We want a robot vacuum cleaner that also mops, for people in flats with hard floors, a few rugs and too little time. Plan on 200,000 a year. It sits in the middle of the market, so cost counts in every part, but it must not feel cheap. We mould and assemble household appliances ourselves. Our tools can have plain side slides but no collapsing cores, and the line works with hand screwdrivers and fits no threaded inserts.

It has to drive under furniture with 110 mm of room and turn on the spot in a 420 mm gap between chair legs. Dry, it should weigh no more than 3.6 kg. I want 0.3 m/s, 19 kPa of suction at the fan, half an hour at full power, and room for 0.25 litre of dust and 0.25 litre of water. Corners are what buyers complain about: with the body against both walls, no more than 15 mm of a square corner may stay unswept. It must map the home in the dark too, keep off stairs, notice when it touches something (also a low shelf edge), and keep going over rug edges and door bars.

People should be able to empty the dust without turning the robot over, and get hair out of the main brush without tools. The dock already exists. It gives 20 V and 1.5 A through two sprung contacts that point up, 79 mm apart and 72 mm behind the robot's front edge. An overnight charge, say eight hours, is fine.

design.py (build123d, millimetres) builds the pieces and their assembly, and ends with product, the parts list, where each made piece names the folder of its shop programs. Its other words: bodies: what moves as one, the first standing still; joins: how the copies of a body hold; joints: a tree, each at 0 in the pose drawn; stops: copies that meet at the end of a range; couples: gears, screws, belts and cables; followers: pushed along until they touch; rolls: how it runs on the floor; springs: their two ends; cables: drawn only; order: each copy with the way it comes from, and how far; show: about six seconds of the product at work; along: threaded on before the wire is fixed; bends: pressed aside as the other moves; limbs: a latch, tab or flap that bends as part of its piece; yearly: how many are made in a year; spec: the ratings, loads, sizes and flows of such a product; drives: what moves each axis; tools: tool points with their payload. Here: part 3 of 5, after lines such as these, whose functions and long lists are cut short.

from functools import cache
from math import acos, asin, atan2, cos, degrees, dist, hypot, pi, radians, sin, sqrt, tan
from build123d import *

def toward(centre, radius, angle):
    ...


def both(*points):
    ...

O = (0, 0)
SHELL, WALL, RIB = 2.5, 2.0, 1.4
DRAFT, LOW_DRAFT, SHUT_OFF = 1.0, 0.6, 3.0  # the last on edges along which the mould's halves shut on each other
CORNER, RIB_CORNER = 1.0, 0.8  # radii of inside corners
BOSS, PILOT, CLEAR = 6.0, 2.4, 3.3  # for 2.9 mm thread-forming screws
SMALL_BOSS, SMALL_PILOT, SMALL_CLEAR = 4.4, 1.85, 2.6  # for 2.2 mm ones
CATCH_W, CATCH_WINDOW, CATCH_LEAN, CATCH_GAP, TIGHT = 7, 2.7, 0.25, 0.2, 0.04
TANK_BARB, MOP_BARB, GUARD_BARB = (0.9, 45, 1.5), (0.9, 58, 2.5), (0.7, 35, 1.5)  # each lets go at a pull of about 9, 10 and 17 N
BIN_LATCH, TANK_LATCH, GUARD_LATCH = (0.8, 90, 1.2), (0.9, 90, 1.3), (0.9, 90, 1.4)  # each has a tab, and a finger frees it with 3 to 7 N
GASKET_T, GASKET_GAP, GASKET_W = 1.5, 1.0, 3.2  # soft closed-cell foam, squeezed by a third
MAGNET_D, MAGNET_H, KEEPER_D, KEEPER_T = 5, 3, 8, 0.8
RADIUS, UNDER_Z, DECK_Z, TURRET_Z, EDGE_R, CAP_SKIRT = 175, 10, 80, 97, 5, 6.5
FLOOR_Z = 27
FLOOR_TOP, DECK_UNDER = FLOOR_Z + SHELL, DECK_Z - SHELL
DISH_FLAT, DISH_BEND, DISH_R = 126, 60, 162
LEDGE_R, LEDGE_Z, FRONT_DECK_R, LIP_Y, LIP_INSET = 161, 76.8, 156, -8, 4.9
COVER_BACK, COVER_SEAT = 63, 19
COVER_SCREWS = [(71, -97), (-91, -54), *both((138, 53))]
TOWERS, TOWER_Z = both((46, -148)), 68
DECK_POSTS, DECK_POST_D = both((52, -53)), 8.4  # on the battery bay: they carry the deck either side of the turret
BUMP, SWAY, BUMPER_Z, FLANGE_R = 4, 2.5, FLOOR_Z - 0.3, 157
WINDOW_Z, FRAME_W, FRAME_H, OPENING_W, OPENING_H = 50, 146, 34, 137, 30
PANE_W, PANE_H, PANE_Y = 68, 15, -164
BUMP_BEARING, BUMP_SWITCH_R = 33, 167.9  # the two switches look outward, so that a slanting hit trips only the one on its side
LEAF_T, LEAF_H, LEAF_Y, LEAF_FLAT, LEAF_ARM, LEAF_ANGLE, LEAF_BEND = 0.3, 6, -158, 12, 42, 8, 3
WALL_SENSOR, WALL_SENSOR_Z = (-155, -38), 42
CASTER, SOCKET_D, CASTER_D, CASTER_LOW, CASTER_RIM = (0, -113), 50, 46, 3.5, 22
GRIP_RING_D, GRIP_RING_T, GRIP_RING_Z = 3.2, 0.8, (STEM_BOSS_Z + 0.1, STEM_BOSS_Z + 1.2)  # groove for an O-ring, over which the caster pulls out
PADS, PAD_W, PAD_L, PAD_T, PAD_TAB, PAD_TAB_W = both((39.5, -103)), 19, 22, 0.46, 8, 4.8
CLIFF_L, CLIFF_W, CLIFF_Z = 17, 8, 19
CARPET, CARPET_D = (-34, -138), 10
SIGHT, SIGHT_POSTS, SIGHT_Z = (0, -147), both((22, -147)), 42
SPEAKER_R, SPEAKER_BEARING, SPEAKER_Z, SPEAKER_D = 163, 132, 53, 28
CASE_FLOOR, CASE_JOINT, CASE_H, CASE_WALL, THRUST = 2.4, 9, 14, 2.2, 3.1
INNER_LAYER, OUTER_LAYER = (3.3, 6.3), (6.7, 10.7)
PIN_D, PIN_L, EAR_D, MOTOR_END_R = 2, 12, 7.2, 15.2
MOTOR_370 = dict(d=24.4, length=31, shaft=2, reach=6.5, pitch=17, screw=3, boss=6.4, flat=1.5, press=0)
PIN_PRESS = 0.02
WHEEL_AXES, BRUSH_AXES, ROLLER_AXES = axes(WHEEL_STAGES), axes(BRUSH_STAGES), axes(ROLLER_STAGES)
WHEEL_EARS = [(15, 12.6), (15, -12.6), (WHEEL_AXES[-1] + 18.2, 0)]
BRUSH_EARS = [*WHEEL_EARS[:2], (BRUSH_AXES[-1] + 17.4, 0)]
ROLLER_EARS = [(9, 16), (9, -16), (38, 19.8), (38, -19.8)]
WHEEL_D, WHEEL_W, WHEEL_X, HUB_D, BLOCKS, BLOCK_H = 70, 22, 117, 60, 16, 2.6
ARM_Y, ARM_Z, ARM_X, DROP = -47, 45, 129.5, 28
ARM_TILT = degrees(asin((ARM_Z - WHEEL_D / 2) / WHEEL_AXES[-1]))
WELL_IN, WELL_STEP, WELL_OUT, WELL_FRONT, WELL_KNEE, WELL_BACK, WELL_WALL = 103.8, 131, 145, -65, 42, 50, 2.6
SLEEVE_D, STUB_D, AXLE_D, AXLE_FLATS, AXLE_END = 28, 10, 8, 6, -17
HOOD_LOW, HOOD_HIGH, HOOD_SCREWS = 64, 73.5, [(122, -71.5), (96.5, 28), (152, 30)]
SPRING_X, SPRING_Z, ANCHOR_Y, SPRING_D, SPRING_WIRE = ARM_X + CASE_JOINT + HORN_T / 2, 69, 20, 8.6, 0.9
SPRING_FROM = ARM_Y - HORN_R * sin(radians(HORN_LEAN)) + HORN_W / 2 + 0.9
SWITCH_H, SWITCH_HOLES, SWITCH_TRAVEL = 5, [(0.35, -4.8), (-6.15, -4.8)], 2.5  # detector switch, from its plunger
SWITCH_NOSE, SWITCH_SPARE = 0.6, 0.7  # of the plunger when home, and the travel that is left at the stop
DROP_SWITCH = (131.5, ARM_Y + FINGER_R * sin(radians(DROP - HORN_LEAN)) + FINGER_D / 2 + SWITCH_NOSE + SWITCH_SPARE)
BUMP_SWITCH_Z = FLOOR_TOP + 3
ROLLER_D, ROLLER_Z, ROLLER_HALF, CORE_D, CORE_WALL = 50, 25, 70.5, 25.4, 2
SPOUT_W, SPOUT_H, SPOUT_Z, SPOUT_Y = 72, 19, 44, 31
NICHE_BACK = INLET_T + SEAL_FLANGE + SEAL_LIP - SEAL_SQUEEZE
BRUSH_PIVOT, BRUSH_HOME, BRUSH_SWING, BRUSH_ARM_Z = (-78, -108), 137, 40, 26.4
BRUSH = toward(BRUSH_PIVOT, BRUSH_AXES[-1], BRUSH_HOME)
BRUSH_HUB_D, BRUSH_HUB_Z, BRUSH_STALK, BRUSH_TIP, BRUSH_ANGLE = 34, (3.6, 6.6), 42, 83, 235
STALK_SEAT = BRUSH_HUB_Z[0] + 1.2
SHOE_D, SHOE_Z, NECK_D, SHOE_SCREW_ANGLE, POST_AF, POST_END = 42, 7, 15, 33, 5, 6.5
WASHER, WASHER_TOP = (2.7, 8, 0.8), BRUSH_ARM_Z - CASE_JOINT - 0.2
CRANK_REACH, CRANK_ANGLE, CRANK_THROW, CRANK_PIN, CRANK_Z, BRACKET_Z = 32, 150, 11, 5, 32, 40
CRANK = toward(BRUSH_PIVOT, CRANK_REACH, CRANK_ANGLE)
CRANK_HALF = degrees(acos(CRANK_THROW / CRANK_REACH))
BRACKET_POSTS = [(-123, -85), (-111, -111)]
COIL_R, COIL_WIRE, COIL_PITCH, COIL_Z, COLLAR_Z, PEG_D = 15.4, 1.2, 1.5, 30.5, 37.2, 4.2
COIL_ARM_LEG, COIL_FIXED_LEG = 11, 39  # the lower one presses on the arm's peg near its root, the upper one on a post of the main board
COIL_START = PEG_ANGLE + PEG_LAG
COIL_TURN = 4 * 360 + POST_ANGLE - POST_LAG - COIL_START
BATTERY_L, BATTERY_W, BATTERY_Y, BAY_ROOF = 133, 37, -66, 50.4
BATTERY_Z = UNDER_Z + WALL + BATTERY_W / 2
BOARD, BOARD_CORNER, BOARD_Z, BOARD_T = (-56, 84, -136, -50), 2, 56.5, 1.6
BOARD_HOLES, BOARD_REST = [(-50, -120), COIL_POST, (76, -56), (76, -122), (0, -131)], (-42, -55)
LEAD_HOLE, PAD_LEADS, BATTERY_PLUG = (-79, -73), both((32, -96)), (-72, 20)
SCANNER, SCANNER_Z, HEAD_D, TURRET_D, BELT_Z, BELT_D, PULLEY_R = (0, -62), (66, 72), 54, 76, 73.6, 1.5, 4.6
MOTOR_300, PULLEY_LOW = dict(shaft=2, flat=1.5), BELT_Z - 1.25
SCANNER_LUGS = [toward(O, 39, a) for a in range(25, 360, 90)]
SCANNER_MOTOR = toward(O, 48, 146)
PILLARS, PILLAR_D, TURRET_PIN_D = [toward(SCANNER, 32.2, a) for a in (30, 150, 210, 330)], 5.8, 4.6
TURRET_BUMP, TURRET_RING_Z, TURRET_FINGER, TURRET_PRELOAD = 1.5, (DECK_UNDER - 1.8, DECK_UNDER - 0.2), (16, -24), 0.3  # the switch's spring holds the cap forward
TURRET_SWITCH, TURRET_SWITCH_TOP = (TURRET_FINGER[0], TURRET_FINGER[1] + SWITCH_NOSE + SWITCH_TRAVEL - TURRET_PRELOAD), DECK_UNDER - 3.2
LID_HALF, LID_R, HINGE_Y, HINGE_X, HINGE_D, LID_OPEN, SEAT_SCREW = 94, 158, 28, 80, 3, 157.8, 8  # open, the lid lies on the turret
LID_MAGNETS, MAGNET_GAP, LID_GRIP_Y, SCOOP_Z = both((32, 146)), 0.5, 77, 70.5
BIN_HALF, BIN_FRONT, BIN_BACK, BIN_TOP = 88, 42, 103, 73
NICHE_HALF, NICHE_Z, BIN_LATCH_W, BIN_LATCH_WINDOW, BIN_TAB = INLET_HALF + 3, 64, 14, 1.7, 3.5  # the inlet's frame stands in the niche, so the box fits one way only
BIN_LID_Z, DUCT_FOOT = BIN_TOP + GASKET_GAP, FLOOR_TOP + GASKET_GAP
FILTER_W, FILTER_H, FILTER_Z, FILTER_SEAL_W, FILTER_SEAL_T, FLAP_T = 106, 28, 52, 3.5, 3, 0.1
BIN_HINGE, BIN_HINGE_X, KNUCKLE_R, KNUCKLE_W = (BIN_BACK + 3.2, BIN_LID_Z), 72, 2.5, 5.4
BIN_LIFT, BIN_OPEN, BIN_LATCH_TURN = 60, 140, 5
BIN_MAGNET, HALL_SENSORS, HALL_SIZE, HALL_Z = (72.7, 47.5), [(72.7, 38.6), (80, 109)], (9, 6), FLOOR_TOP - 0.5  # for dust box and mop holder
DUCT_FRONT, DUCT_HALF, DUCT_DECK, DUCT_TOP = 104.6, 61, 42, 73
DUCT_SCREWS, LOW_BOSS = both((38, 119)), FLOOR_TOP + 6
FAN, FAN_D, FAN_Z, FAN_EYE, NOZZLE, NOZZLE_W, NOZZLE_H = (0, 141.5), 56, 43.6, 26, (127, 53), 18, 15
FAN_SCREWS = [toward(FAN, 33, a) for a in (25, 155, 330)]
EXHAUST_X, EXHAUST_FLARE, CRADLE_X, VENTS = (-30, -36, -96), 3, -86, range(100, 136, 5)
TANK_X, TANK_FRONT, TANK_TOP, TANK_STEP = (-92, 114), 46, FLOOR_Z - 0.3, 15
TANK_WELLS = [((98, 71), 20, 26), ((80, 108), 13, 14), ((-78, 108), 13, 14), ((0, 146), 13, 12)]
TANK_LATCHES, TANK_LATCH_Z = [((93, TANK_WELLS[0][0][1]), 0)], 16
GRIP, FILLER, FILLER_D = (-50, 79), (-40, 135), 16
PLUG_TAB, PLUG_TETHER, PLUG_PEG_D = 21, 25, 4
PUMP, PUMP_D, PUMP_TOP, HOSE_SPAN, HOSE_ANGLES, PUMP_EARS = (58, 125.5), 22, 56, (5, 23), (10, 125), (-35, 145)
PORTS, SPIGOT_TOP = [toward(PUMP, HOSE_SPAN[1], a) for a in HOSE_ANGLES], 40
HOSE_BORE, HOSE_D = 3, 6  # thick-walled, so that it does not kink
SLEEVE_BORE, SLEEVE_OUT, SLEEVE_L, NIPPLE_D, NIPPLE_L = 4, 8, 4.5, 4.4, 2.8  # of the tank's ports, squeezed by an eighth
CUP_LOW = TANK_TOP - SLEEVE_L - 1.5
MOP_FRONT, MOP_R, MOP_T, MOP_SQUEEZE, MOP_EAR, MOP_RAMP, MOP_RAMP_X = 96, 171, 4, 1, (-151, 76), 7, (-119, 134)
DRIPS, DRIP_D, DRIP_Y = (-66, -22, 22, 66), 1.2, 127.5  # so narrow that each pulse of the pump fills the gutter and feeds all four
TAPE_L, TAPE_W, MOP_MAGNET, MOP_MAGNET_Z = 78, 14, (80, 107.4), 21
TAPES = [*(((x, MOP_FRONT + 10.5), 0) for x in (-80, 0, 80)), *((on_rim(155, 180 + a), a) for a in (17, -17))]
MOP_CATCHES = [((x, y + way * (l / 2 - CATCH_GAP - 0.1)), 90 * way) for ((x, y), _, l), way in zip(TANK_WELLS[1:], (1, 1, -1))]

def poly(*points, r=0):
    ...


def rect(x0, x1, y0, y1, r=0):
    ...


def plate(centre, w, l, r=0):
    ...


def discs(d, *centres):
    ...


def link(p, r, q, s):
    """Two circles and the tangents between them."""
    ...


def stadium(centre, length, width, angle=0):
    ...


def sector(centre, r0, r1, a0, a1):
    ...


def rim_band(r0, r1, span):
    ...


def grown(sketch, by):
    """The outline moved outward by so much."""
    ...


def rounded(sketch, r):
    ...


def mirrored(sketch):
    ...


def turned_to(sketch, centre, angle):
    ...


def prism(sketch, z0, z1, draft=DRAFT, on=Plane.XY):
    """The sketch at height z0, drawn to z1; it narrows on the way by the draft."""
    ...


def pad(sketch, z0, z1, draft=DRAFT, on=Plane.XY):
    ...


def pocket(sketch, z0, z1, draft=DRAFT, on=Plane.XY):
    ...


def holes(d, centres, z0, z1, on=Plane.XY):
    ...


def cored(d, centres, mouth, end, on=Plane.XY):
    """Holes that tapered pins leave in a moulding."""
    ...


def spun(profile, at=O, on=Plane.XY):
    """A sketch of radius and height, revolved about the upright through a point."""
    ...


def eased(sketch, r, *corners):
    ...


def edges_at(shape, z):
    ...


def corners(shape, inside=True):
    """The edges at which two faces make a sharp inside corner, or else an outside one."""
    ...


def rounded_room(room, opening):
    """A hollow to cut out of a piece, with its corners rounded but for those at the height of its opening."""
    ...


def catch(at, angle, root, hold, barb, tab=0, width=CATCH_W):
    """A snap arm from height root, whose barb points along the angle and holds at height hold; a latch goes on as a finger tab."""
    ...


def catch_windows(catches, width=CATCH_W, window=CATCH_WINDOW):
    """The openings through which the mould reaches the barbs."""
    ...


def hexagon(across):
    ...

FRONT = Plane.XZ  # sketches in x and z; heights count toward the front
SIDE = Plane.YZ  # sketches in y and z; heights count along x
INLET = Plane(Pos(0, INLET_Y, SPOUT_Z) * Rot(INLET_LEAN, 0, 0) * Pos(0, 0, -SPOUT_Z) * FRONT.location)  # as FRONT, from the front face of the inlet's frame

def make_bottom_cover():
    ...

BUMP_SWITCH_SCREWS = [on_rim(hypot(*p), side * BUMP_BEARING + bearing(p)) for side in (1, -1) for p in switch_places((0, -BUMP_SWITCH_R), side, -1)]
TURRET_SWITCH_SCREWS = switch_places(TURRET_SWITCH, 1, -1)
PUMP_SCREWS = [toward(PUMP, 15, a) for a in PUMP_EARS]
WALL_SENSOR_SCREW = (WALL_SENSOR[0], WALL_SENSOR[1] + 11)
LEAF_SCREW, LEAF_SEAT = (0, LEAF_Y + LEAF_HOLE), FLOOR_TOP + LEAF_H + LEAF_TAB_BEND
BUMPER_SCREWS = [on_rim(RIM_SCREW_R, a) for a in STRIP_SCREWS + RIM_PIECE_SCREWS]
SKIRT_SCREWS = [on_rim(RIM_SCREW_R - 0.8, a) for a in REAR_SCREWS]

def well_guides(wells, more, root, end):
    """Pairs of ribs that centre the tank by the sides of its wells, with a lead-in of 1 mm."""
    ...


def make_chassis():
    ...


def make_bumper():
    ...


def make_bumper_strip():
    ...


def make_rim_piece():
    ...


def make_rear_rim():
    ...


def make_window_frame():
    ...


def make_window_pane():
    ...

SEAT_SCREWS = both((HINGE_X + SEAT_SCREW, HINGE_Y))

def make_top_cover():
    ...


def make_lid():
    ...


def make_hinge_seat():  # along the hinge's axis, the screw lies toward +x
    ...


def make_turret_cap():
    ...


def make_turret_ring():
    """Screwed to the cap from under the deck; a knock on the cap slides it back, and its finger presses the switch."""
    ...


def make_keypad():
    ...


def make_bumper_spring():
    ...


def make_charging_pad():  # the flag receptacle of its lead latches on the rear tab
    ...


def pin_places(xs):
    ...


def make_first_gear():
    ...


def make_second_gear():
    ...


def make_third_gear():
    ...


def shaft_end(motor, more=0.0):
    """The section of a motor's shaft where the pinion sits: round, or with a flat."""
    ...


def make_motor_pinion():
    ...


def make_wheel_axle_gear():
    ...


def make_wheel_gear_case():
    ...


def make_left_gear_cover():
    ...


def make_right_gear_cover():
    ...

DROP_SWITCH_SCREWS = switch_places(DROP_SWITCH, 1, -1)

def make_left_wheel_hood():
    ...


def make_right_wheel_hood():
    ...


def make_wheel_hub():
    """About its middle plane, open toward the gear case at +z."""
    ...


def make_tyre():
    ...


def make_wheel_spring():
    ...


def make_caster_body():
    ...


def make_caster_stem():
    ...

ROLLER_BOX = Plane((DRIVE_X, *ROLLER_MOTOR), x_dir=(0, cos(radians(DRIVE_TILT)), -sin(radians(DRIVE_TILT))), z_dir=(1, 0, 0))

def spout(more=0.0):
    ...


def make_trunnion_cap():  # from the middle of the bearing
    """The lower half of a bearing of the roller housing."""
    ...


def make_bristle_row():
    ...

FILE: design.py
def make_brush_carrier():
    """The ring above the brush's hub, with the wing that closes the arm's slot."""
    screw = toward(BRUSH_PIVOT, BRUSH_AXES[-1], BRUSH_HOME + SHOE_SCREW_ANGLE)
    wing = sector(BRUSH_PIVOT, BRUSH_AXES[-1] - 12, BRUSH_AXES[-1] + SHOE_D / 2 - 1.5, BRUSH_HOME, BRUSH_HOME + 85) & discs(2 * DISH_R)
    with BuildPart() as carrier:
        pad(discs(SHOE_D, BRUSH), SHOE_Z + 2.8, SHOE_Z, 25)
        pad(wing, SHOE_Z + 2.8, SHOE_Z + 0.3, 25)
        holes(NECK_D + 0.2, [BRUSH], SHOE_Z, SHOE_Z + 3)
        pocket(discs(BRUSH_HUB_D + 3.4, BRUSH) - discs(BRUSH_HUB_D + 0.6, BRUSH), SHOE_Z, SHOE_Z + 0.8, 0)
        holes(SMALL_CLEAR, [screw], SHOE_Z, SHOE_Z + 3)
        holes(4.7, [screw], SHOE_Z, SHOE_Z + 1.6)
    return carrier.part


def make_bristle_bundle():
    root_z, rods = sum(BRUSH_HUB_Z) / 2, 11
    with BuildPart() as bundle:
        pad(rect(BRUSH_STALK - 8, BRUSH_STALK + 3, -1.7, 1.7), root_z - 0.6, root_z + 0.6, 0)
        for k in range(rods):
            share = 2 * k / (rods - 1) - 1
            start = Vector(BRUSH_STALK + 0.3, 1.2 * share, root_z)
            end = Vector(*toward(O, BRUSH_TIP, 7.5 * share), 0.55 + 0.7 * (k % 2))
            add(Solid.make_cone(0.35, 0.5, (end - start).length, Plane(start, z_dir=end - start)))
    return bundle.part


def stalk_root(more=0.0):
    r = BRUSH_HUB_D / 2
    return grown(poly((r - 6.5, -4), (r - 4, -4), (r - 4, -2.6), (r + 1, -2.6), (r + 1, 2.6), (r - 4, 2.6), (r - 4, 4), (r - 6.5, 4)), more)


def make_brush_stalk():
    """A soft arm, which folds over rug edges and against walls; its T-shaped root is pressed into the hub."""
    r, (low, high) = BRUSH_HUB_D / 2, BRUSH_HUB_Z
    with BuildPart() as stalk:
        pad(poly((r + 0.2, -3), (BRUSH_STALK, -2.6), (BRUSH_STALK, 2.6), (r + 0.2, 3)), high, low, 2)
        pad(stalk_root(), high, STALK_SEAT, 0)
        add(make_bristle_bundle(), mode=Mode.SUBTRACT)
    return stalk.part


def make_side_brush():
    r, (low, high) = BRUSH_HUB_D / 2, BRUSH_HUB_Z
    with BuildPart() as brush:
        add(spun(eased(poly((0, low), (r - 0.6, low), (r, high), (0, high)), 1.2, (r - 0.6, low))))
        pocket(discs(BRUSH_HUB_D - 16) - discs(10), high, low + 2)
        pocket(Sketch() + [turned_to(stalk_root(-TIGHT), O, angle) for angle in range(0, 360, 120)], high, STALK_SEAT, 0)
        pad(discs(10), high - 1, POST_END + 3)
        pocket(hexagon(POST_AF + 0.04), POST_END, POST_END + 5, -LOW_DRAFT)
        cored(SMALL_CLEAR, [O], low, high)
        cored(6, [O], low, low + 1.7)
    return brush.part


def d_shaft(more=0.0):
    return discs(3 + more) & rect(-2, 2, -2, 1 + more / 2)


def make_arm_crank():
    with BuildPart() as crank:
        pad(link(O, 3.6, (CRANK_THROW, 0), CRANK_PIN / 2 + 0.5), 0, 2.2, 0)
        pad(discs(6), 2.2, 6)
        pad(discs(CRANK_PIN, (CRANK_THROW, 0)), 0, -4.4, LOW_DRAFT)
        cored(2, [(CRANK_THROW, 0)], 2.2, -3)
        pocket(d_shaft(-TIGHT), 0, 6, 0)
    return crank.part


def make_arm_motor_bracket():
    with BuildPart() as bracket:
        pad(Sketch() + [link(CRANK, 8.5, at, 4) for at in BRACKET_POSTS], BRACKET_Z, BRACKET_Z + WALL, 0)
        # a collar round the brush motor keeps the arm's spring down
        pad(link(CRANK, 8.5, BRUSH_PIVOT, 8.5) + discs(2 * COIL_R + 3.2, BRUSH_PIVOT), BRACKET_Z, BRACKET_Z + WALL, 0)
        holes(MOTOR_370["d"] + 2, [BRUSH_PIVOT], BRACKET_Z, BRACKET_Z + WALL)
        pad(discs(2 * COIL_R + 1.6, BRUSH_PIVOT) - discs(2 * COIL_R - 1.6, BRUSH_PIVOT), BRACKET_Z, COLLAR_Z, 0)
        holes(CLEAR, BRACKET_POSTS, BRACKET_Z, BRACKET_Z + WALL)
        holes(4.2, [CRANK], BRACKET_Z, BRACKET_Z + WALL)
        holes(1.9, [toward(CRANK, 4.5, CRANK_ANGLE + s * 90) for s in (1, -1)], BRACKET_Z, BRACKET_Z + WALL)
    return bracket.part


def coil_path():
    helix = Edge.make_helix(COIL_PITCH, COIL_PITCH * COIL_TURN / 360, COIL_R)
    arm_tip, fixed_tip = helix @ 0 - Vector(0, COIL_ARM_LEG), helix @ 1 + Vector(toward(O, COIL_FIXED_LEG, COIL_TURN + 90))
    return Wire([Edge.make_line(arm_tip, helix @ 0), helix, Edge.make_line(helix @ 1, fixed_tip)])


def wire_along(path, d, bore=0):
    section = discs(d) - discs(bore) if bore else discs(d)
    return Solid.sweep(Plane(path @ 0, z_dir=path % 0) * section.face(), path)


def make_arm_spring():
    with BuildPart() as spring:
        add(wire_along(coil_path(), COIL_WIRE))
    return spring.part

# ---------------------------------------------------------------- dust box and air path

BIN_LATCHES = [((0, BIN_FRONT - 1.3), 90)]


def bin_plan(inset=0.0):
    return rect(inset - BIN_HALF, BIN_HALF - inset, BIN_FRONT + inset, BIN_BACK - inset, 6 - inset)


def filter_plan(more=0.0):
    return plate((0, FILTER_Z), FILTER_W + 2 * more, FILTER_H + 2 * more, 3 + more)


def bin_body(inset=0.0):
    """The box as a solid, with the niche round its inlet; with an inset, the room inside it."""
    niche = prism(rect(-NICHE_HALF - inset, NICHE_HALF + inset, BIN_FRONT - 5, 70), FLOOR_TOP - 1, NICHE_Z + inset) & prism(rect(-60, 60, 0, 90), -NICHE_BACK - inset, 40, 0, INLET)
    with BuildPart() as body:
        pad(bin_plan(inset), BIN_TOP, FLOOR_TOP + inset)
        add(niche, mode=Mode.SUBTRACT)
        fillet(corners(body.part), CORNER + inset)
        if inset:
            fillet(corners(body.part, inside=False) - edges_at(body, BIN_TOP), CORNER)
    return body.part


def hinge_bores(d, reach):
    return [prism(discs(d, BIN_HINGE), side * (BIN_HINGE_X - PIN_L / 2), side * reach, 0, SIDE) for side in (1, -1)]


def make_dust_box():
    (y, z), r = BIN_HINGE, KNUCKLE_R
    lug = discs(2 * r, BIN_HINGE) + poly((BIN_BACK - 1, BIN_TOP), (BIN_BACK + 0.7, BIN_TOP), (y - r, z), (y + r, z), (y + r, BIN_TOP), (BIN_BACK - 1, BIN_TOP - 8))
    with BuildPart() as box:
        add(bin_body())
        chamfer(box.edges().group_by(Axis.Z)[0], 1.2)  # leads it in between the seals
        pad(plate((0, BIN_FRONT), BIN_LATCH_W + 4, 2.4), BIN_TOP, NICHE_Z)
        for x in (side * BIN_HINGE_X + way * (PIN_L / 2 - 1.5) for side in (1, -1) for way in (1, -1)):
            add(prism(lug, x - 2, x + 2, 0, SIDE) & prism(plate((x, y), 3, 20), z + r, BIN_TOP - 9, LOW_DRAFT))
        add(bin_body(WALL), mode=Mode.SUBTRACT)
        # ribs that centre the lid, and that lean on its lip when suction draws the front wall in
        pad(mirrored(Sketch() + [rect(BIN_HALF - GASKET_W, BIN_HALF - 1, at - 0.55, at + 0.55) for at in (BIN_FRONT + 14, BIN_BACK - 14)]), BIN_TOP, FLOOR_TOP + 1, -LOW_DRAFT)
        pad(mirrored(Sketch() + [rect(x - 0.55, x + 0.55, BIN_FRONT + 1, BIN_FRONT + GASKET_W) for x in (15, NICHE_HALF - 3)]), BIN_TOP, NICHE_Z + 1, -LOW_DRAFT)
        pad(discs(MAGNET_D + 3.6, BIN_MAGNET), FLOOR_TOP + 1, FLOOR_TOP + MAGNET_H + 1.6)
        holes(MAGNET_D + 0.1, [BIN_MAGNET], FLOOR_TOP, FLOOR_TOP + MAGNET_H + 0.1)
        pocket(spout(-1), -BIN_FRONT, -60, 0, FRONT)
        pocket(filter_plan(), -BIN_BACK, 4 - BIN_BACK, 0, FRONT)
        add(hinge_bores(PIN_D - PIN_PRESS, BIN_HALF), mode=Mode.SUBTRACT)
    return box.part


def make_dust_box_lid():
    """Hinged along its rear edge; a finger lifts the one latch at the front."""
    grips, (y, z) = mirrored(plate((22, (BIN_FRONT + BIN_BACK) / 2), 22, 30, 6)), BIN_HINGE
    heel = (y - BIN_BACK + 0.03 - 0.5) / -cos(radians(BIN_OPEN))  # it meets the box's wall when the lid is open
    knuckle = link(BIN_HINGE, KNUCKLE_R, (y + heel, z), 0.5) + rect(BIN_BACK - 1, y, z, z + WALL)
    with BuildPart() as lid:
        pad(bin_plan() + plate((0, BIN_FRONT), BIN_LATCH_W + 4, 6.4), BIN_LID_Z, BIN_LID_Z + WALL, 0)
        pad(rect(GASKET_W + 1 - BIN_HALF, BIN_HALF - GASKET_W - 1, BIN_FRONT + 8.5, BIN_FRONT + 9.9), BIN_LID_Z, NICHE_Z + WALL + 1, LOW_DRAFT)  # carries the latch's hold out to the corners
        pad(grown(grips, WALL), BIN_LID_Z, BIN_LID_Z - 9, 5)
        pocket(grips, BIN_LID_Z + WALL, BIN_LID_Z - 7, 5)
        fillet(corners(lid.part).filter_by(Plane.XY).filter_by(lambda edge: edge.length > 3), RIB_CORNER)
        pad(bin_plan(GASKET_W + 0.2) - bin_plan(GASKET_W + 1.6), BIN_LID_Z, BIN_TOP - 2.5)
        for side in (1, -1):
            pad(knuckle, side * BIN_HINGE_X - KNUCKLE_W / 2, side * BIN_HINGE_X + KNUCKLE_W / 2, 0, SIDE)
        add(hinge_bores(PIN_D + 0.2, BIN_HALF), mode=Mode.SUBTRACT)
        pocket(catch_windows(BIN_LATCHES, BIN_LATCH_W, BIN_LATCH_WINDOW), BIN_LID_Z, BIN_LID_Z + WALL, 0)
        add(catch(*BIN_LATCHES[0], BIN_LID_Z, NICHE_Z, BIN_LATCH, BIN_TAB, BIN_LATCH_W))
    return lid.part


def make_dust_box_gasket():
    with BuildPart() as gasket:
        pad(bin_plan() - bin_plan(GASKET_W), 0, GASKET_T, 0)
    return gasket.part


def flap_plan():
    return rect(-SPOUT_W / 2 - 2, SPOUT_W / 2 + 2, -SPOUT_H - 1, 8, 2)


def make_dust_flap():
    with BuildPart() as flap:
        pad(flap_plan(), 0, FLAP_T, 0)
    return flap.part


def make_filter():
    with BuildPart() as pleats:
        pad(filter_plan(TIGHT), 0.7 - BIN_BACK, 12 - BIN_BACK, 0, FRONT)
        add(prism(filter_plan(2), 1 - BIN_BACK, 4.5 - BIN_BACK, 0, FRONT) & prism(bin_plan(WALL), BIN_TOP, FLOOR_TOP))  # flange that suction draws onto the box's wall
        pocket(Sketch() + [plate((x, FILTER_Z), 2.2, FILTER_H - 5) for x in range(-48, 49, 4)], -BIN_BACK, 12 - BIN_BACK, 0, FRONT)
    return pleats.part


def make_filter_seal():
    with BuildPart() as seal:
        pad(plate(O, FILTER_W + 2 * FILTER_SEAL_W, FILTER_H + 2 * FILTER_SEAL_W, 3 + FILTER_SEAL_W) - plate(O, FILTER_W, FILTER_H, 3), 0, FILTER_SEAL_T, 0)
    return seal.part


def duct_plans(inset=0.0):
    """The plenum behind the filter, and the channel that leads from it to the fan."""
    plenum = rect(inset - DUCT_HALF, DUCT_HALF - inset, DUCT_FRONT + inset, DUCT_FRONT + 8.6 - inset)
    side = [(36, DUCT_FRONT + 2), (23, 121), (19, FAN[1] + 20)]
    return plenum, grown(poly(*side, *((-x, y) for x, y in side[::-1])), -inset)


def duct_body(inset=0.0):
    low, (plenum, channel) = DUCT_FOOT - bool(inset), duct_plans(inset)
    return prism(plenum, low, DUCT_TOP - inset, LOW_DRAFT) + prism(channel, low, DUCT_DECK - inset)


def make_duct_gasket():
    plenum, channel = duct_plans()
    with BuildPart() as gasket:
        pad(plenum + channel - duct_plans(GASKET_W)[1], 0, GASKET_T, 0)
    return gasket.part


def make_suction_duct():
    with BuildPart() as duct:
        add(duct_body())
        pad(Sketch() + [link(at, 5.2, (at[0], at[1] - 5), 3.5) for at in DUCT_SCREWS], DUCT_FOOT, LOW_BOSS + WALL)
        add(rounded_room(duct_body(WALL), DUCT_FOOT - 1), mode=Mode.SUBTRACT)
        pocket(discs(BOSS + 0.8, *DUCT_SCREWS), FLOOR_TOP, LOW_BOSS)
        holes(CLEAR, DUCT_SCREWS, LOW_BOSS, LOW_BOSS + WALL)
        pad(discs(FAN_EYE + 12.6, FAN) - discs(FAN_EYE + 10.2, FAN), DUCT_DECK, DUCT_DECK + 1, 0)
        holes(FAN_EYE, [FAN], DUCT_DECK - WALL, DUCT_DECK)
        pocket(filter_plan(-1), 1 - DUCT_FRONT, -DUCT_FRONT - 3, 0, FRONT)
    return duct.part


def make_fan_seal():
    with BuildPart() as seal:
        pad(discs(FAN_EYE + 10) - discs(FAN_EYE), 0, 2, 0)
    return seal.part


def nozzle(more=0.0):
    return plate(NOZZLE, NOZZLE_W + 2 * more, NOZZLE_H + 2 * more, 2.5 + more)


def make_exhaust_duct():
    start, neck, end = EXHAUST_X
    with BuildPart() as duct:
        pad(nozzle(1.8), neck, start, DRAFT, SIDE)
        pad(nozzle(1.8), neck, end, -EXHAUST_FLARE, SIDE)
        pocket(nozzle(-0.03), neck, start, -LOW_DRAFT, SIDE)
        pocket(nozzle(-0.03), neck, end, -EXHAUST_FLARE, SIDE)
    return duct.part


def foam_plan(length, width):
    return plate(O, length, width, 1)


def make_duct_foam():
    with BuildPart() as foam:
        pad(foam_plan(40, 10), 0, 3, 0)
    return foam.part


def make_battery_pad():
    with BuildPart() as foam:
        pad(foam_plan(100, 24), 0, 2, 0)
    return foam.part


def make_fan():
    with BuildPart() as fan:
        pad(discs(FAN_D, FAN), FAN_Z, FAN_Z + 19, 0)
        pad(discs(38, FAN), FAN_Z + 19, 74, 0)
        pad(nozzle(), 0, EXHAUST_X[1], 0, SIDE)
        pad(Sketch() + [link(at, 3.6, FAN, 9) for at in FAN_SCREWS], FAN_Z, FAN_Z + WALL, 0)
        holes(FAN_D - 3, [FAN], FAN_Z + 1.5, FAN_Z + 17.5)
        holes(FAN_EYE, [FAN], FAN_Z, FAN_Z + 2)
        pocket(nozzle(-1.3), 0, EXHAUST_X[1], 0, SIDE)
        holes(4.1, [FAN], FAN_Z + 17, 72)
        holes(CLEAR, FAN_SCREWS, FAN_Z, FAN_Z + WALL)
    return fan.part


def make_impeller():
    with BuildPart() as impeller:
        pad(discs(44) - discs(FAN_EYE), 2.2, 3.2, 0)
        pad(Sketch() + [turned_to(rect(0, 14, -0.4, 0.4), toward(O, 11, a), a + 52) for a in range(0, 360, 40)], 3.2, 14, 0)
        pad(discs(44), 14, 15.5, 0)
        pad(discs(4), 12, 71.9 - FAN_Z, 0)
    return impeller.part


# ---------------------------------------------------------------- tank, pump and mop


def tank_plan(inset=0.0):
    x0, x1 = TANK_X
    corners = [(x0, TANK_FRONT), (WELL_IN - 1, TANK_FRONT), (WELL_IN - 1, WELL_BACK + 1), (x1, WELL_BACK + 1), (x1, 200), (x0, 200)]
    return grown(poly(*corners), -inset) & discs(2 * (DISH_R - inset))


def tank_wells(more=0.0):
    return Sketch() + [plate(at, w + 2 * more, l + 2 * more, 1.5 + more) for at, w, l in TANK_WELLS]


def tank_body(inset=0.0):
    top, low = TANK_TOP - WALL + bool(inset), UNDER_Z + inset
    side = poly((TANK_FRONT - 6, top), (TANK_FRONT - 6, low + 6), (TANK_FRONT + 13, low), (200, low), (200, top))
    grip = prism(plate(GRIP, 26 + 3 * inset, 24 + 3 * inset), UNDER_Z - 1, UNDER_Z + 9 + inset, 46)
    with BuildPart() as body:
        add(prism(tank_plan(inset), top, 0) & prism(side, -130, 130, 0, SIDE))
        if inset:
            fillet(corners(body.part, inside=False) - edges_at(body, top), CORNER)
        add(grip, mode=Mode.SUBTRACT)
    return body.part


def well_walls():
    """On a piece of the floor, into which they are rounded."""
    with BuildPart() as walls:
        pad(rect(*TANK_X, TANK_FRONT, DISH_R), UNDER_Z + 1, UNDER_Z + WALL, 0)
        pad(tank_wells(2.6), UNDER_Z + 1, TANK_TOP - WALL, LOW_DRAFT)
        fillet(corners(walls.part), RIB_CORNER)
    return walls.part & tank_body()


def tank_ledge(into_wall):
    (x, y), w, l = TANK_WELLS[0]
    return rect(TANK_LATCHES[0][0][0] + CATCH_GAP + WALL + 1.5, x + w / 2 + into_wall, y + l / 2 - 3.5, y + l / 2 + into_wall)


def over_ledge():
    """The well's corner is cut back above the ledge; the two free sides lean, for the mould's halves to shut on."""
    (at, w, l), low, top = TANK_WELLS[0], UNDER_Z + WALL, TANK_TOP - WALL
    return prism(tank_ledge(1), low, top, -SHUT_OFF) & prism(plate(at, w + 2, l + 2, 2.4), low, top, -LOW_DRAFT)


def make_tank():
    top = TANK_TOP - WALL
    with BuildPart() as tank:
        add(tank_body())
        add(tank_body(WALL), mode=Mode.SUBTRACT)
        add(well_walls())
        pocket(tank_wells(1), UNDER_Z - 1, TANK_STEP)
        pocket(tank_wells(), TANK_STEP, top, LOW_DRAFT)
        # in the open well: the bar that the latch holds, and a ledge to pull the tank off by
        ((_, y), _, l), latch = TANK_WELLS[0], TANK_LATCHES[0][0][0] + CATCH_GAP
        pad(rect(latch, latch + WALL, y - l / 2 - 1, y + l / 2 + 1), TANK_LATCH_Z, top, -LOW_DRAFT)
        pad(tank_ledge(2), UNDER_Z, UNDER_Z + WALL, 0)
        add(over_ledge(), mode=Mode.SUBTRACT)
        pocket(plate((GRIP[0] - 6, GRIP[1]), 38, 26, 1), UNDER_Z - 1, UNDER_Z + 0.5, 0)
        # sleeve that takes the pumped water through to the mop, baffles
        pad(discs(6.4, PORTS[1]), UNDER_Z + 1, CUP_LOW)
        cored(2.9, PORTS[1:], UNDER_Z, top)
        pad(mirrored(rect(24.2, 25.8, 70, 135)), UNDER_Z + 1, top - 3)
        fillet((corners(tank.part) & edges_at(tank, UNDER_Z + WALL)).filter_by(lambda edge: edge.length > 15), RIB_CORNER)
    return tank.part


def plug_plan(more=0.0):
    """The plug's head, its pull tab and its tether."""
    return discs(FILLER_D + 6 + 2 * more) + link(O, 5 + more, (0, 5 - PLUG_TAB), 5 + more) + link(O, 2 + more, (PLUG_TETHER, 0), 3 + more)


def make_tank_lid():
    low, lip = TANK_TOP - WALL, Sketch() + Face(tank_plan(WALL + 0.1 + CORNER).face().outer_wire().offset_2d(CORNER))
    with BuildPart() as lid:
        pad(tank_plan(), low, TANK_TOP, 0)
        pad(discs(SLEEVE_OUT + 3.4, *PORTS), low, CUP_LOW)
        pad(discs(5.6, PORTS[0]), CUP_LOW, UNDER_Z + WALL + 1)
        cored(SLEEVE_OUT - 0.1, PORTS, TANK_TOP, TANK_TOP - SLEEVE_L)
        cored(2.6, PORTS, TANK_TOP - SLEEVE_L, UNDER_Z)
        # filler: recess of the plug, finger scoop under its tab, seat of its tether
        scoop, peg = plate((FILLER[0], FILLER[1] - PLUG_TAB - 3), 20, 22, 5), (FILLER[0] + PLUG_TETHER, FILLER[1])
        pad(grown(scoop, WALL), low, low - 6.5)
        fillet(corners(lid.part) & edges_at(lid, low), RIB_CORNER)
        pad(turned_to(plug_plan(2.5), FILLER, 0), low, low - WALL, 0)
        pad(discs(PLUG_PEG_D + 3.6, peg), low - WALL, low - 5.6)
        pocket(turned_to(plug_plan(0.5), FILLER, 0), TANK_TOP, low, 0)
        add(rounded_room(prism(scoop, TANK_TOP, low - 4.5), TANK_TOP), mode=Mode.SUBTRACT)
        cored(PLUG_PEG_D - 0.4, [peg], low, low - 4)
        holes(FILLER_D, [FILLER], low - WALL, low)
        # lip that centres the lid in the tank, and the mouths of the wells
        pad(lip - tank_plan(WALL + 1.3) - tank_wells(3.2) - discs(SLEEVE_OUT + 7, *PORTS), low, low - 1.5, 0)
        pocket(tank_wells(0.8), low, TANK_TOP, 0)
    return lid.part


def make_tank_plug():
    with BuildPart() as plug:
        pad(plug_plan(), 0, 1.8, 0)
        pad(discs(PLUG_PEG_D, (PLUG_TETHER, 0)), 0, -3.5, 0)
        pad(discs(FILLER_D + 0.6), 0, -4.5, 0)
        holes(FILLER_D - 3, [O], -4.5, 0)
        holes(1, [O], 0, 1.8)  # lets air in as the pump draws; water does not wet it, and bears 29 mm of head there
    return plug.part


def make_pump():
    nipples = [toward(PUMP, HOSE_SPAN[0], a) for a in HOSE_ANGLES]
    with BuildPart() as pump:
        pad(discs(PUMP_D, PUMP), FLOOR_TOP + 0.5, PUMP_TOP, 0)
        pad(link(PUMP_SCREWS[0], 3.6, PUMP_SCREWS[1], 3.6), LOW_BOSS, LOW_BOSS + WALL, 0)
        pad(discs(4, *nipples), PUMP_TOP, PUMP_TOP + 6, 0)
        holes(2, nipples, PUMP_TOP - 6, PUMP_TOP + 6)
        pocket(link(nipples[0], 1.2, nipples[1], 1.2), PUMP_TOP - 6, PUMP_TOP - 3, 0)
        holes(CLEAR, PUMP_SCREWS, LOW_BOSS, LOW_BOSS + WALL)
    return pump.part


def make_hose():
    (a, b), turn = HOSE_SPAN, PUMP_TOP + 6
    arc = Edge.make_three_point_arc((a, 0, turn), ((a + b) / 2, 0, turn + (b - a) / 2), (b, 0, turn))
    with BuildPart() as hose:
        add(wire_along(Wire([Edge.make_line((a, 0, PUMP_TOP + 0.5), arc @ 0), arc, Edge.make_line(arc @ 1, (b, 0, SPIGOT_TOP - 7))]), HOSE_D, HOSE_BORE))
    return hose.part


def mop_plan():
    front = poly((-121, MOP_FRONT), (200, MOP_FRONT), (200, 200), (-200, 200), (-200, MOP_EAR[1] - 12), (-137, MOP_EAR[1] + 3))
    plan = front & discs(2 * MOP_R)
    return eased(eased(plan, 9, (145, MOP_FRONT)), 3, (-121, MOP_FRONT), (-137, MOP_EAR[1] + 3), (-154, MOP_EAR[1]))


def make_mop_pad():  # at its free thickness: floor and holder squeeze it
    with BuildPart() as mop:
        pad(mop_plan(), 0, MOP_T + MOP_SQUEEZE, 0)
    return mop.part


def hook_tape():
    return plate(O, TAPE_L, TAPE_W, 1)


def make_mop_holder():
    plan, top = (poly((-122, MOP_FRONT + 1), (200, MOP_FRONT + 1), (200, 200), (-200, 200), (-200, MOP_EAR[1] + 8), (-137, MOP_EAR[1] + 5)) & discs(2 * MOP_R - 2)), UNDER_Z
    plan = eased(plan, 9, (145, MOP_FRONT))
    gutter = rect(DRIPS[0] - 3, DRIPS[-1] + 3, DRIP_Y - 2, DRIP_Y + 2) + rect(PORTS[1][0] - 3, PORTS[1][0] + 3, DRIP_Y, PORTS[1][1] + 3)
    nose, heel = MOP_FRONT - MOP_RAMP, MOP_FRONT - 0.2
    ramp = poly((nose - 1, top - 0.3), (nose - 1, top - 1), (heel - 1, MOP_T - 2), (heel, MOP_T - 2), (heel + 0.05, MOP_T + MOP_SQUEEZE), (MOP_FRONT + 2, MOP_T + MOP_SQUEEZE), (MOP_FRONT + 2, MOP_T + 3), (nose + 5, MOP_T + 3), (nose + 2, top - 0.3))
    with BuildPart() as holder:
        pad(plan, MOP_T, top)
        pocket(grown(plan, -WALL), top, MOP_T + WALL)
        pad(grown(gutter, RIB) - gutter, MOP_T + WALL, top - 0.2)
        pad(rim_band(DISH_R - 4, DISH_R - 4 + RIB, (152, 208)), MOP_T + WALL, top)  # bears on the tank, so that the holder cannot tilt
        fillet((corners(holder.part) & edges_at(holder, MOP_T + WALL)).filter_by(lambda edge: edge.length > 15), RIB_CORNER)
        holes(DRIP_D, [(x, DRIP_Y) for x in DRIPS], MOP_T, top)
        pad(ramp, *MOP_RAMP_X, 0, SIDE)  # lifts the pad's edge over sills
        # finger grip on the ear
        pad(discs(19, MOP_EAR) & rect(-200, 0, MOP_EAR[1] - 12, 200), MOP_T, 17)
        add(rounded_room(prism(discs(15, MOP_EAR), 17, MOP_T + WALL), 17), mode=Mode.SUBTRACT)
        pocket(Sketch() + [turned_to(hook_tape(), *place) for place in TAPES], MOP_T, MOP_T + 0.6, 0)
        add(well_guides(TANK_WELLS[1:3], 0.8, MOP_T + WALL, TANK_STEP - 1.8) + well_guides(TANK_WELLS[3:], -0.1, MOP_T + WALL, TANK_TOP - 1))
        # post that brings a magnet up to the chassis' sensor
        pad(discs(MAGNET_D + 2.5, MOP_MAGNET), MOP_T + WALL, MOP_MAGNET_Z + MAGNET_H, LOW_DRAFT)
        holes(MAGNET_D + 0.1, [MOP_MAGNET], MOP_MAGNET_Z, TANK_TOP)
        cored(MAGNET_D - 1.2, [MOP_MAGNET], MOP_MAGNET_Z, MOP_T + WALL)
        pocket(catch_windows(MOP_CATCHES), MOP_T, MOP_T + WALL, 0)
        add([catch(at, angle, MOP_T + WALL, TANK_TOP - WALL, MOP_BARB) for at, angle in MOP_CATCHES])
    return holder.part


def make_hook_tape():
    with BuildPart() as tape:
        pad(hook_tape(), MOP_T, MOP_T + 0.6, 0)
    return tape.part


# ---------------------------------------------------------------- electrics and bought parts but for the sensors' faces


def board_plan():
    """With a notch for each of the deck's posts."""
    plan = rect(*BOARD) - [plate((x, BOARD[3]), DECK_POST_D + 2, 2 * (BOARD[3] - y) + DECK_POST_D + 2) for x, y in DECK_POSTS]
    return rounded(plan, BOARD_CORNER)


def make_main_board():
    with BuildPart() as board:
        pad(board_plan(), 0, BOARD_T, 0)
        holes(3.2, BOARD_HOLES, 0, BOARD_T)
    return board.part


def make_battery():
    with BuildPart() as battery:
        pad(plate(O, BATTERY_W, BATTERY_W, 9), -BATTERY_L / 2, BATTERY_L / 2, 0, SIDE)
        socket = (BATTERY_PLUG[0] - BATTERY_Y, BATTERY_PLUG[1] - BATTERY_Z)  # JST VH, three pins; in reach with the bottom cover off
        pad(plate(socket, 13, 8.5, 0.5), -BATTERY_L / 2, -BATTERY_L / 2 - 6, 0, SIDE)
    return battery.part


def make_motor(size, encoder=False):
    with BuildPart() as motor:
        pad(discs(size["d"]), -size["length"], 0, 0)
        pad(discs(size["boss"]), 0, 1.6, 0)
        if encoder:
            pad(discs(size["d"] - 1) & plate(O, 30, 18), -size["length"] - 1.6, -size["length"], 0)
        else:
            pad(Sketch() + [plate((s * 8, 0), 0.5, 2.4) for s in (1, -1)], -size["length"] - 3, -size["length"], 0)
        holes(size["shaft"] + 0.06, [O], -size["length"] - 2, 2)
        holes(size["screw"], [(0, s * size["pitch"] / 2) for s in (1, -1)], -4, 0)
    return motor.part


def make_motor_shaft(size, encoder=False):
    with BuildPart() as shaft:
        pad(discs(size["shaft"] + size["press"]), -size["length"] - 2 * encoder, INNER_LAYER[0], 0)
        pad(shaft_end(size, size["press"]), INNER_LAYER[0], size["reach"], 0)
        if encoder:
            pad(discs(13), -size["length"] - 5, -size["length"] - 2, 0)
    return shaft.part


def make_arm_motor():
    with BuildPart() as motor:
        pad(plate(O, 12, 10), -9, 0, 0)
        pad(discs(12) & plate(O, 13, 10), -24, -9, 0)
        pad(plate(O, 12, 12, 1), -28, -24, 0)
        pad(discs(4), 0, 0.7, 0)
        holes(3.06, [O], -8, 1)
        holes(1.6, both((4.5, 0)), -3, 0)
    return motor.part


def make_arm_motor_shaft():
    with BuildPart() as shaft:
        pad(discs(3), -7.9, 2, 0)
        pad(d_shaft(), 2, 10, 0)
    return shaft.part


def make_scanner_base():
    low, top = SCANNER_Z
    with BuildPart() as base:
        pad(discs(64) + link(O, 22, SCANNER_MOTOR, 14), low, top, 0)
        pad(Sketch() + [link(O, 6, at, 3.5) for at in SCANNER_LUGS], top - 3, top, 0)
        pad(discs(20), top, top + 8, 0)
        holes(CLEAR, SCANNER_LUGS, low, top)
        pad(discs(28, SCANNER_MOTOR), low - 7, low, 0)
        holes(24 - TIGHT, [SCANNER_MOTOR], low - 7, low + 3)
        holes(3, [SCANNER_MOTOR], low, top)
    return base.part


def make_scanner_head():
    low, top = SCANNER_Z[1] + 0.3, TURRET_Z - 5
    with BuildPart() as head:
        pad(discs(HEAD_D - 6), low, low + 3, 0)
        pad(discs(HEAD_D), low + 3, top, 0)
        fillet(head.edges().group_by(Axis.Z)[-1], 1.5)
        holes(20.1, [O], low, low + 8)
        holes(5, both((9, DECK_Z + 7)), HEAD_D / 2 - 5, HEAD_D / 2, FRONT)
        holes(4, [toward(O, 22, a) for a in (90, 210, 330)], top - 1.5, top)
    return head.part


def make_scanner_motor():
    with BuildPart() as motor:
        pad(discs(24), SCANNER_Z[0] - 9.5, SCANNER_Z[0] + 3, 0)
        holes(2.06, [O], SCANNER_Z[0] - 8, SCANNER_Z[0] + 3)
    return motor.part


def make_scanner_motor_shaft():
    with BuildPart() as shaft:
        pad(discs(2), SCANNER_Z[0] - 7.9, PULLEY_LOW, 0)
        pad(shaft_end(MOTOR_300), PULLEY_LOW, BELT_Z + 1.5, 0)
    return shaft.part


def make_scanner_pulley():
    r, half = PULLEY_R, BELT_D / 2 + 0.1
    with BuildPart() as pulley:
        add(spun(poly((0, PULLEY_LOW - BELT_Z), (r, PULLEY_LOW - BELT_Z), (r, half), (r + 1, half), (r + 1, half + 0.9), (0, half + 0.9))))
        pocket(shaft_end(MOTOR_300, -TIGHT), -3, 3, 0)
    return pulley.part


def make_scanner_belt():
    run = lambda more: link(O, HEAD_D / 2 - 3 + more, SCANNER_MOTOR, PULLEY_R + more)
    with BuildPart() as belt:
        pad(run(BELT_D) - run(0), BELT_Z - BELT_D / 2, BELT_Z + BELT_D / 2, 0)
    return belt.part


def make_cliff_sensor():
    with BuildPart() as sensor:
        pad(stadium(O, CLIFF_L, CLIFF_W), CLIFF_Z, FLOOR_TOP, 0)
        pad(stadium(O, CLIFF_L + 3, CLIFF_W + 2), FLOOR_TOP, FLOOR_TOP + 2.5, 0)
        pad(discs(6.6, *both((4, 0))), CLIFF_Z, CLIFF_Z - 1, 0)
        holes(4.6, both((4, 0)), CLIFF_Z - 1, CLIFF_Z + 0.6)
        pad(discs(3, *both((4, 0))), CLIFF_Z + 0.6, CLIFF_Z - 0.6, 30)
    return sensor.part


def make_carpet_sensor():
    with BuildPart() as sensor:
        pad(discs(CARPET_D), CLIFF_Z + 1, FLOOR_TOP, 0)
        pad(discs(CARPET_D + 3), FLOOR_TOP, FLOOR_TOP + 2.5, 0)
        holes(CARPET_D - 2, [O], CLIFF_Z + 1, CLIFF_Z + 1.6)
    return sensor.part


def make_obstacle_sensor():
    with BuildPart() as sensor:
        pad(plate(SIGHT, 56, 11, 2), SIGHT_Z, WINDOW_Z + 7, 0)
        holes(CLEAR, SIGHT_POSTS, SIGHT_Z, SIGHT_Z + 3)
        holes(6.4, SIGHT_POSTS, SIGHT_Z + 2.5, WINDOW_Z + 7)
        holes(6, [(x, WINDOW_Z) for x in (-12, 0, 12)], 3.5 - SIGHT[1], 6 - SIGHT[1], FRONT)
    return sensor.part


def make_wall_sensor():
    with BuildPart() as sensor:
        pad(plate(WALL_SENSOR, 8, 14, 1), WALL_SENSOR_Z, WALL_SENSOR_Z + 10, 0)
        pad(link(WALL_SENSOR, 3.6, WALL_SENSOR_SCREW, 3.6), WALL_SENSOR_Z, WALL_SENSOR_Z + WALL, 0)
        holes(CLEAR, [WALL_SENSOR_SCREW], WALL_SENSOR_Z, WALL_SENSOR_Z + WALL)
        holes(4, [(WALL_SENSOR[1] + s * 3, WALL_SENSOR_Z + 5) for s in (1, -1)], WALL_SENSOR[0] - 4, WALL_SENSOR[0] - 2.5, SIDE)
    return sensor.part


def make_speaker():
    with BuildPart() as speaker:
        pad(discs(SPEAKER_D), 0, 3.2, 0)
        pad(discs(15), 3.2, 6, 0)
        holes(SPEAKER_D - 4, [O], 0, 0.8)
    return speaker.part


def make_switch():
    """Lying flat about its middle plane; the plunger comes out at the origin, along +y."""
    with BuildPart() as switch:
        pad(rect(-9.3, 3.5, -6.5, 0), -SWITCH_H / 2, SWITCH_H / 2, 0)
        holes(2.4, SWITCH_HOLES, -3, 3)
        pocket(rect(-0.7, 0.7, -3.4, 0), -1.55, 1.55, 0)
    return switch.part


def make_switch_plunger():
    with BuildPart() as plunger:
        pad(rect(-0.65, 0.65, -3.4, SWITCH_NOSE), -1.5, 1.5, 0)
    return plunger.part


def make_screw(d, length, head, height, point):
    """Pan head with a cross recess."""
    r, tip = d / 2, d / 2 - point * 0.5 if point > 0.5 else d / 2 - point
    with BuildPart() as screw:
        add(spun(eased(poly((0, -length), (tip, -length), (r, point - length), (r, 0), (head / 2, 0), (head / 2, height), (0, height)), height * 0.5, (head, height))))
        pocket(plate(O, head * 0.55, d * 0.2) + plate(O, d * 0.2, head * 0.55), height * 0.45, height, 0)
    return screw.part


def make_pin(d, length):
    with BuildPart() as pin:
        pad(discs(d), 0, length, 0)
        chamfer(pin.edges().filter_by(GeomType.CIRCLE), 0.2)
    return pin.part


def make_ring(bore, outside, width):
    with BuildPart() as ring:
        pad(discs(outside) - discs(bore), 0, width, 0)
    return ring.part


def make_grip_ring():
    with BuildPart() as ring:
        add(Solid.make_torus((GRIP_RING_D + GRIP_RING_T) / 2, GRIP_RING_T / 2))
    return ring.part


def make_disc(d, height):
    with BuildPart() as disc:
        pad(discs(d), 0, height, 0)
    return disc.part


def make_hall_sensor():
    with BuildPart() as sensor:
        pad(plate(O, *HALL_SIZE, 0.5), 0, 3, 0)
    return sensor.part


# ---------------------------------------------------------------- places

UP, DOWN, LEFT, RIGHT, AHEAD, BACK = (0, 0, 1), (0, 0, -1), (1, 0, 0), (-1, 0, 0), (0, -1, 0), (0, 1, 0)
SIDES = {"left": 1, "right": -1}
ARM_WAY = (0, cos(radians(ARM_TILT)), -sin(radians(ARM_TILT)))
ARMS = [Plane((side * ARM_X, ARM_Y, ARM_Z), x_dir=ARM_WAY, z_dir=(side, 0, 0)).location for side in SIDES.values()]
BRUSH_BOX = Plane((*BRUSH_PIVOT, BRUSH_ARM_Z), x_dir=(*toward(O, 1, BRUSH_HOME), 0), z_dir=DOWN).location
COIL = Location((*BRUSH_PIVOT, COIL_Z), COIL_START)
DRIVE = ROLLER_BOX.location
ROLLER = Plane((0, 0, ROLLER_Z), x_dir=ROLLER_BOX.x_dir, z_dir=LEFT).location
CRANK_HOME = CRANK_ANGLE + 180 + CRANK_HALF
ARM_MOTOR = Location((*CRANK, BRACKET_Z + WALL), CRANK_ANGLE + 90) * Rot(180, 0, 0)
SCANNER_DRIVE = (SCANNER[0] + SCANNER_MOTOR[0], SCANNER[1] + SCANNER_MOTOR[1])
DROP_SWITCHES = [Location((side * DROP_SWITCH[0], DROP_SWITCH[1], HOOD_LOW + SWITCH_H / 2), (0, 0, 180)) * Rot(0, 90 + 90 * side, 0) for side in SIDES.values()]
BUMP_SWITCHES = [Rot(0, 0, side * BUMP_BEARING) * Location((0, -BUMP_SWITCH_R, BUMP_SWITCH_Z + SWITCH_H / 2), (0, 0, 180)) * Rot(0, 90 + 90 * side, 0) for side in SIDES.values()]
CAP_SWITCH = Location((*TURRET_SWITCH, TURRET_SWITCH_TOP - SWITCH_H / 2), (0, 0, 180)) * Rot(0, 180, 0)
FLAP = INLET.location * Pos(0, SPOUT_Z + SPOUT_H / 2 - 1.3, -NICHE_BACK - WALL - FLAP_T)
SPEAKER = Rot(0, 0, SPEAKER_BEARING - 90) * Location((SPEAKER_R + (SPEAKER_Z - FLOOR_TOP) * tan(radians(LOW_DRAFT)), 0, SPEAKER_Z), (0, LOW_DRAFT - 90, 0))
FOAM_X = (EXHAUST_X[1] + EXHAUST_X[2]) / 2 - 8
FOAM_OUT = NOZZLE_W / 2 + (EXHAUST_X[1] - FOAM_X) * tan(radians(EXHAUST_FLARE))


def from_above(centres, z):
    return [Location((*at, z)) for at in centres]


def from_below(centres, z):
    return [Location((*at, z), (180, 0, 0)) for at in centres]


def inside(box, centres, z):
    return [box * place for place in from_above(centres, z)]


def motor_screws(box, size):
    return inside(box, [(0, s * size["pitch"] / 2) for s in (1, -1)], CASE_FLOOR)


def point(box, x=0.0, z=0.0):
    return list((box * Pos(x, 0, z)).position)


if __name__ == "__main__":
    screw = make_screw(2.9, 9.5, 5.5, 2.4, 2.3)
    small_screw, small_short_screw = make_screw(2.2, 9.5, 4.2, 1.8, 1.8), make_screw(2.2, 6.5, 4.2, 1.8, 1.8)
    m3, m2_5, m1_6 = make_screw(3, 6, 5.6, 2.4, 0.35), make_screw(2.5, 5, 5, 2.1, 0.3), make_screw(1.6, 4, 3.2, 1.3, 0.2)
    gears, gear_pin, motor_pinion = [make_first_gear(), make_second_gear(), make_third_gear()], make_pin(PIN_D, PIN_L), make_motor_pinion()
    wheel_case, axle_gear, hub, tyre, wheel_spring = make_wheel_gear_case(), make_wheel_axle_gear(), make_wheel_hub(), make_tyre(), make_wheel_spring()
    wheel_motor, wheel_shaft = make_motor(MOTOR_370, True), make_motor_shaft(MOTOR_370, True)
    switch, plunger, seat, contact, cliff = make_switch(), make_switch_plunger(), make_hinge_seat(), make_charging_pad(), make_cliff_sensor()

    bristle_row, bundle, hose, foam, tape, sleeve = make_bristle_row(), make_bristle_bundle(), make_hose(), make_duct_foam(), make_hook_tape(), make_ring(SLEEVE_BORE, SLEEVE_OUT, SLEEVE_L)
    stalk, trunnion_cap, washer, hall = make_brush_stalk(), make_trunnion_cap(), make_ring(*WASHER), make_hall_sensor()
    magnet, keeper = make_disc(MAGNET_D, MAGNET_H), make_disc(KEEPER_D, KEEPER_T)
    inner_688, outer_688 = make_ring(8, 10.6, 5), make_ring(11, 16, 5)
    here, axle, brush = Location(), Pos(WHEEL_AXES[-1], 0, 0), Location((*BRUSH, 0), BRUSH_ANGLE)
    boxes = [(ARMS[0], WHEEL_AXES, WHEEL_EARS), (ARMS[1], WHEEL_AXES, WHEEL_EARS), (BRUSH_BOX, BRUSH_AXES, BRUSH_EARS), (DRIVE, ROLLER_AXES, ROLLER_EARS)]
    far_end = ROLLER * Rot(180, 0, 0) * Pos(0, 0, ROLLER_HALF)
    assembly = Compound(children=[
        here * make_chassis(),  # Chassis-1
        here * make_bottom_cover(),  # Bottom cover-1
        *[place * screw for place in from_below(COVER_SCREWS, COVER_SEAT)],  # Bottom cover screw
        *[Pos(*at, UNDER_Z + 0.5 - PAD_T) * contact for at in PADS],  # Charging pad
        here * make_top_cover(),  # Top cover-1
        *[place * screw for place in from_below(TOWERS, TOWER_Z - 2.5)],  # Top cover screw
        here * make_rear_rim(),  # Rear rim-1
        *[place * small_screw for place in from_below(SKIRT_SCREWS, FLOOR_Z - SHELL)],  # Rear rim screw
        here * make_lid(),  # Lid-1
        *[place * keeper for place in from_above(LID_MAGNETS, DECK_UNDER)],  # Lid keeper
        *[place * magnet for place in from_above(LID_MAGNETS, DECK_UNDER - MAGNET_GAP - MAGNET_H)],  # Lid magnet
        *[Location((side * HINGE_X, HINGE_Y, DECK_UNDER), 90 - 90 * side) * seat for side in SIDES.values()],  # Hinge seat
        *[place * small_short_screw for place in from_above(SEAT_SCREWS, LEDGE_Z + 1.4)],  # Hinge screw
        Pos(*SCANNER) * make_turret_cap(),  # Turret cap-1
        here * make_turret_ring(),  # Turret ring-1
        *[place * small_screw for place in from_below(PILLARS, TURRET_RING_Z[0])],  # Turret screw
        here * make_keypad(),  # Keypad-1
        here * make_bumper(),  # Bumper-1
        here * make_bumper_strip(),  # Bumper strip-1
        here * make_rim_piece(),  # Rim piece-1
        *[place * small_screw for place in from_below(BUMPER_SCREWS, BUMPER_Z - SHELL)],  # Bumper screw
        here * make_window_frame(),  # Window frame-1
        Location((0, PANE_Y, WINDOW_Z), (-90, 0, 0)) * make_window_pane(),  # Window pane-1
        Location((0, LEAF_Y, FLOOR_TOP), 180) * make_bumper_spring(),  # Bumper spring-1
        Pos(*LEAF_SCREW, LEAF_SEAT + LEAF_T) * screw,  # Spring screw-1
        *[place * switch for place in (*DROP_SWITCHES, *BUMP_SWITCHES, CAP_SWITCH)],  # Microswitch
        *[place * Pos(0, SWITCH_TRAVEL, 0) * plunger for place in (*DROP_SWITCHES, *BUMP_SWITCHES, CAP_SWITCH * Pos(0, -TURRET_PRELOAD, 0))],  # Microswitch plunger
        *[place * small_screw for place in from_above([(s * x, y) for s in SIDES.values() for x, y in DROP_SWITCH_SCREWS], HOOD_LOW + SWITCH_H) + from_above(BUMP_SWITCH_SCREWS, BUMP_SWITCH_Z + SWITCH_H) + from_below(TURRET_SWITCH_SCREWS, TURRET_SWITCH_TOP - SWITCH_H)],  # Switch screw
        *[arm * wheel_case for arm in ARMS],  # Wheel gear case
        ARMS[0] * make_left_gear_cover(),  # Left gear cover-1
        ARMS[1] * make_right_gear_cover(),  # Right gear cover-1
        *[arm * wheel_motor for arm in ARMS],  # Wheel motor
        *[arm * wheel_shaft for arm in ARMS],  # Wheel motor shaft
        *[place * m3 for box in (*ARMS, BRUSH_BOX) for place in motor_screws(box, MOTOR_370)],  # Motor screw
        *[box * motor_pinion for box in (*ARMS, BRUSH_BOX)],  # Motor pinion
        *[box * Pos(WHEEL_AXES[1], 0, 0) * gears[0] for box in (*ARMS, BRUSH_BOX)],  # First gear
        *[box * Pos(WHEEL_AXES[2], 0, 0) * gears[1] for box in (*ARMS, BRUSH_BOX)],  # Second gear
        *[arm * Pos(WHEEL_AXES[3], 0, 0) * gears[2] for arm in ARMS],  # Third gear
        *[arm * axle * axle_gear for arm in ARMS],  # Wheel axle gear
        *[place * gear_pin for box, xs, _ in boxes for place in inside(box, pin_places(xs), (CASE_H - PIN_L) / 2)],  # Gear pin
        *[place * small_screw for box, _, ears in boxes for place in inside(box, ears, CASE_H - 2)],  # Gearbox screw
        *[arm * axle * Pos(0, 0, CASE_FLOOR - 5) * outer_688 for arm in ARMS],  # Wheel bearing outer ring
        *[arm * axle * Pos(0, 0, CASE_FLOOR - 5) * inner_688 for arm in ARMS],  # Wheel bearing inner ring
        *[arm * axle * Pos(0, 0, WHEEL_X - ARM_X) * hub for arm in ARMS],  # Wheel hub
        *[arm * axle * Pos(0, 0, WHEEL_X - ARM_X) * tyre for arm in ARMS],  # Tyre
        *[arm * axle * Pos(0, 0, AXLE_END - 2.5) * Rot(180, 0, 0) * screw for arm in ARMS],  # Wheel screw
        here * make_left_wheel_hood(),  # Left wheel hood-1
        here * make_right_wheel_hood(),  # Right wheel hood-1
        *[place * screw for place in from_above(both(*HOOD_SCREWS), ARM_Z + 2.5)],  # Hood screw
        *[Location((side * SPRING_X, SPRING_FROM, SPRING_Z), (-90, 0, 0)) * wheel_spring for side in SIDES.values()],  # Wheel spring
        Pos(*CASTER) * make_caster_body(),  # Caster body-1
        Pos(*CASTER) * make_caster_stem(),  # Caster stem-1
        Pos(*CASTER, sum(GRIP_RING_Z) / 2) * make_grip_ring(),  # Caster ring-1
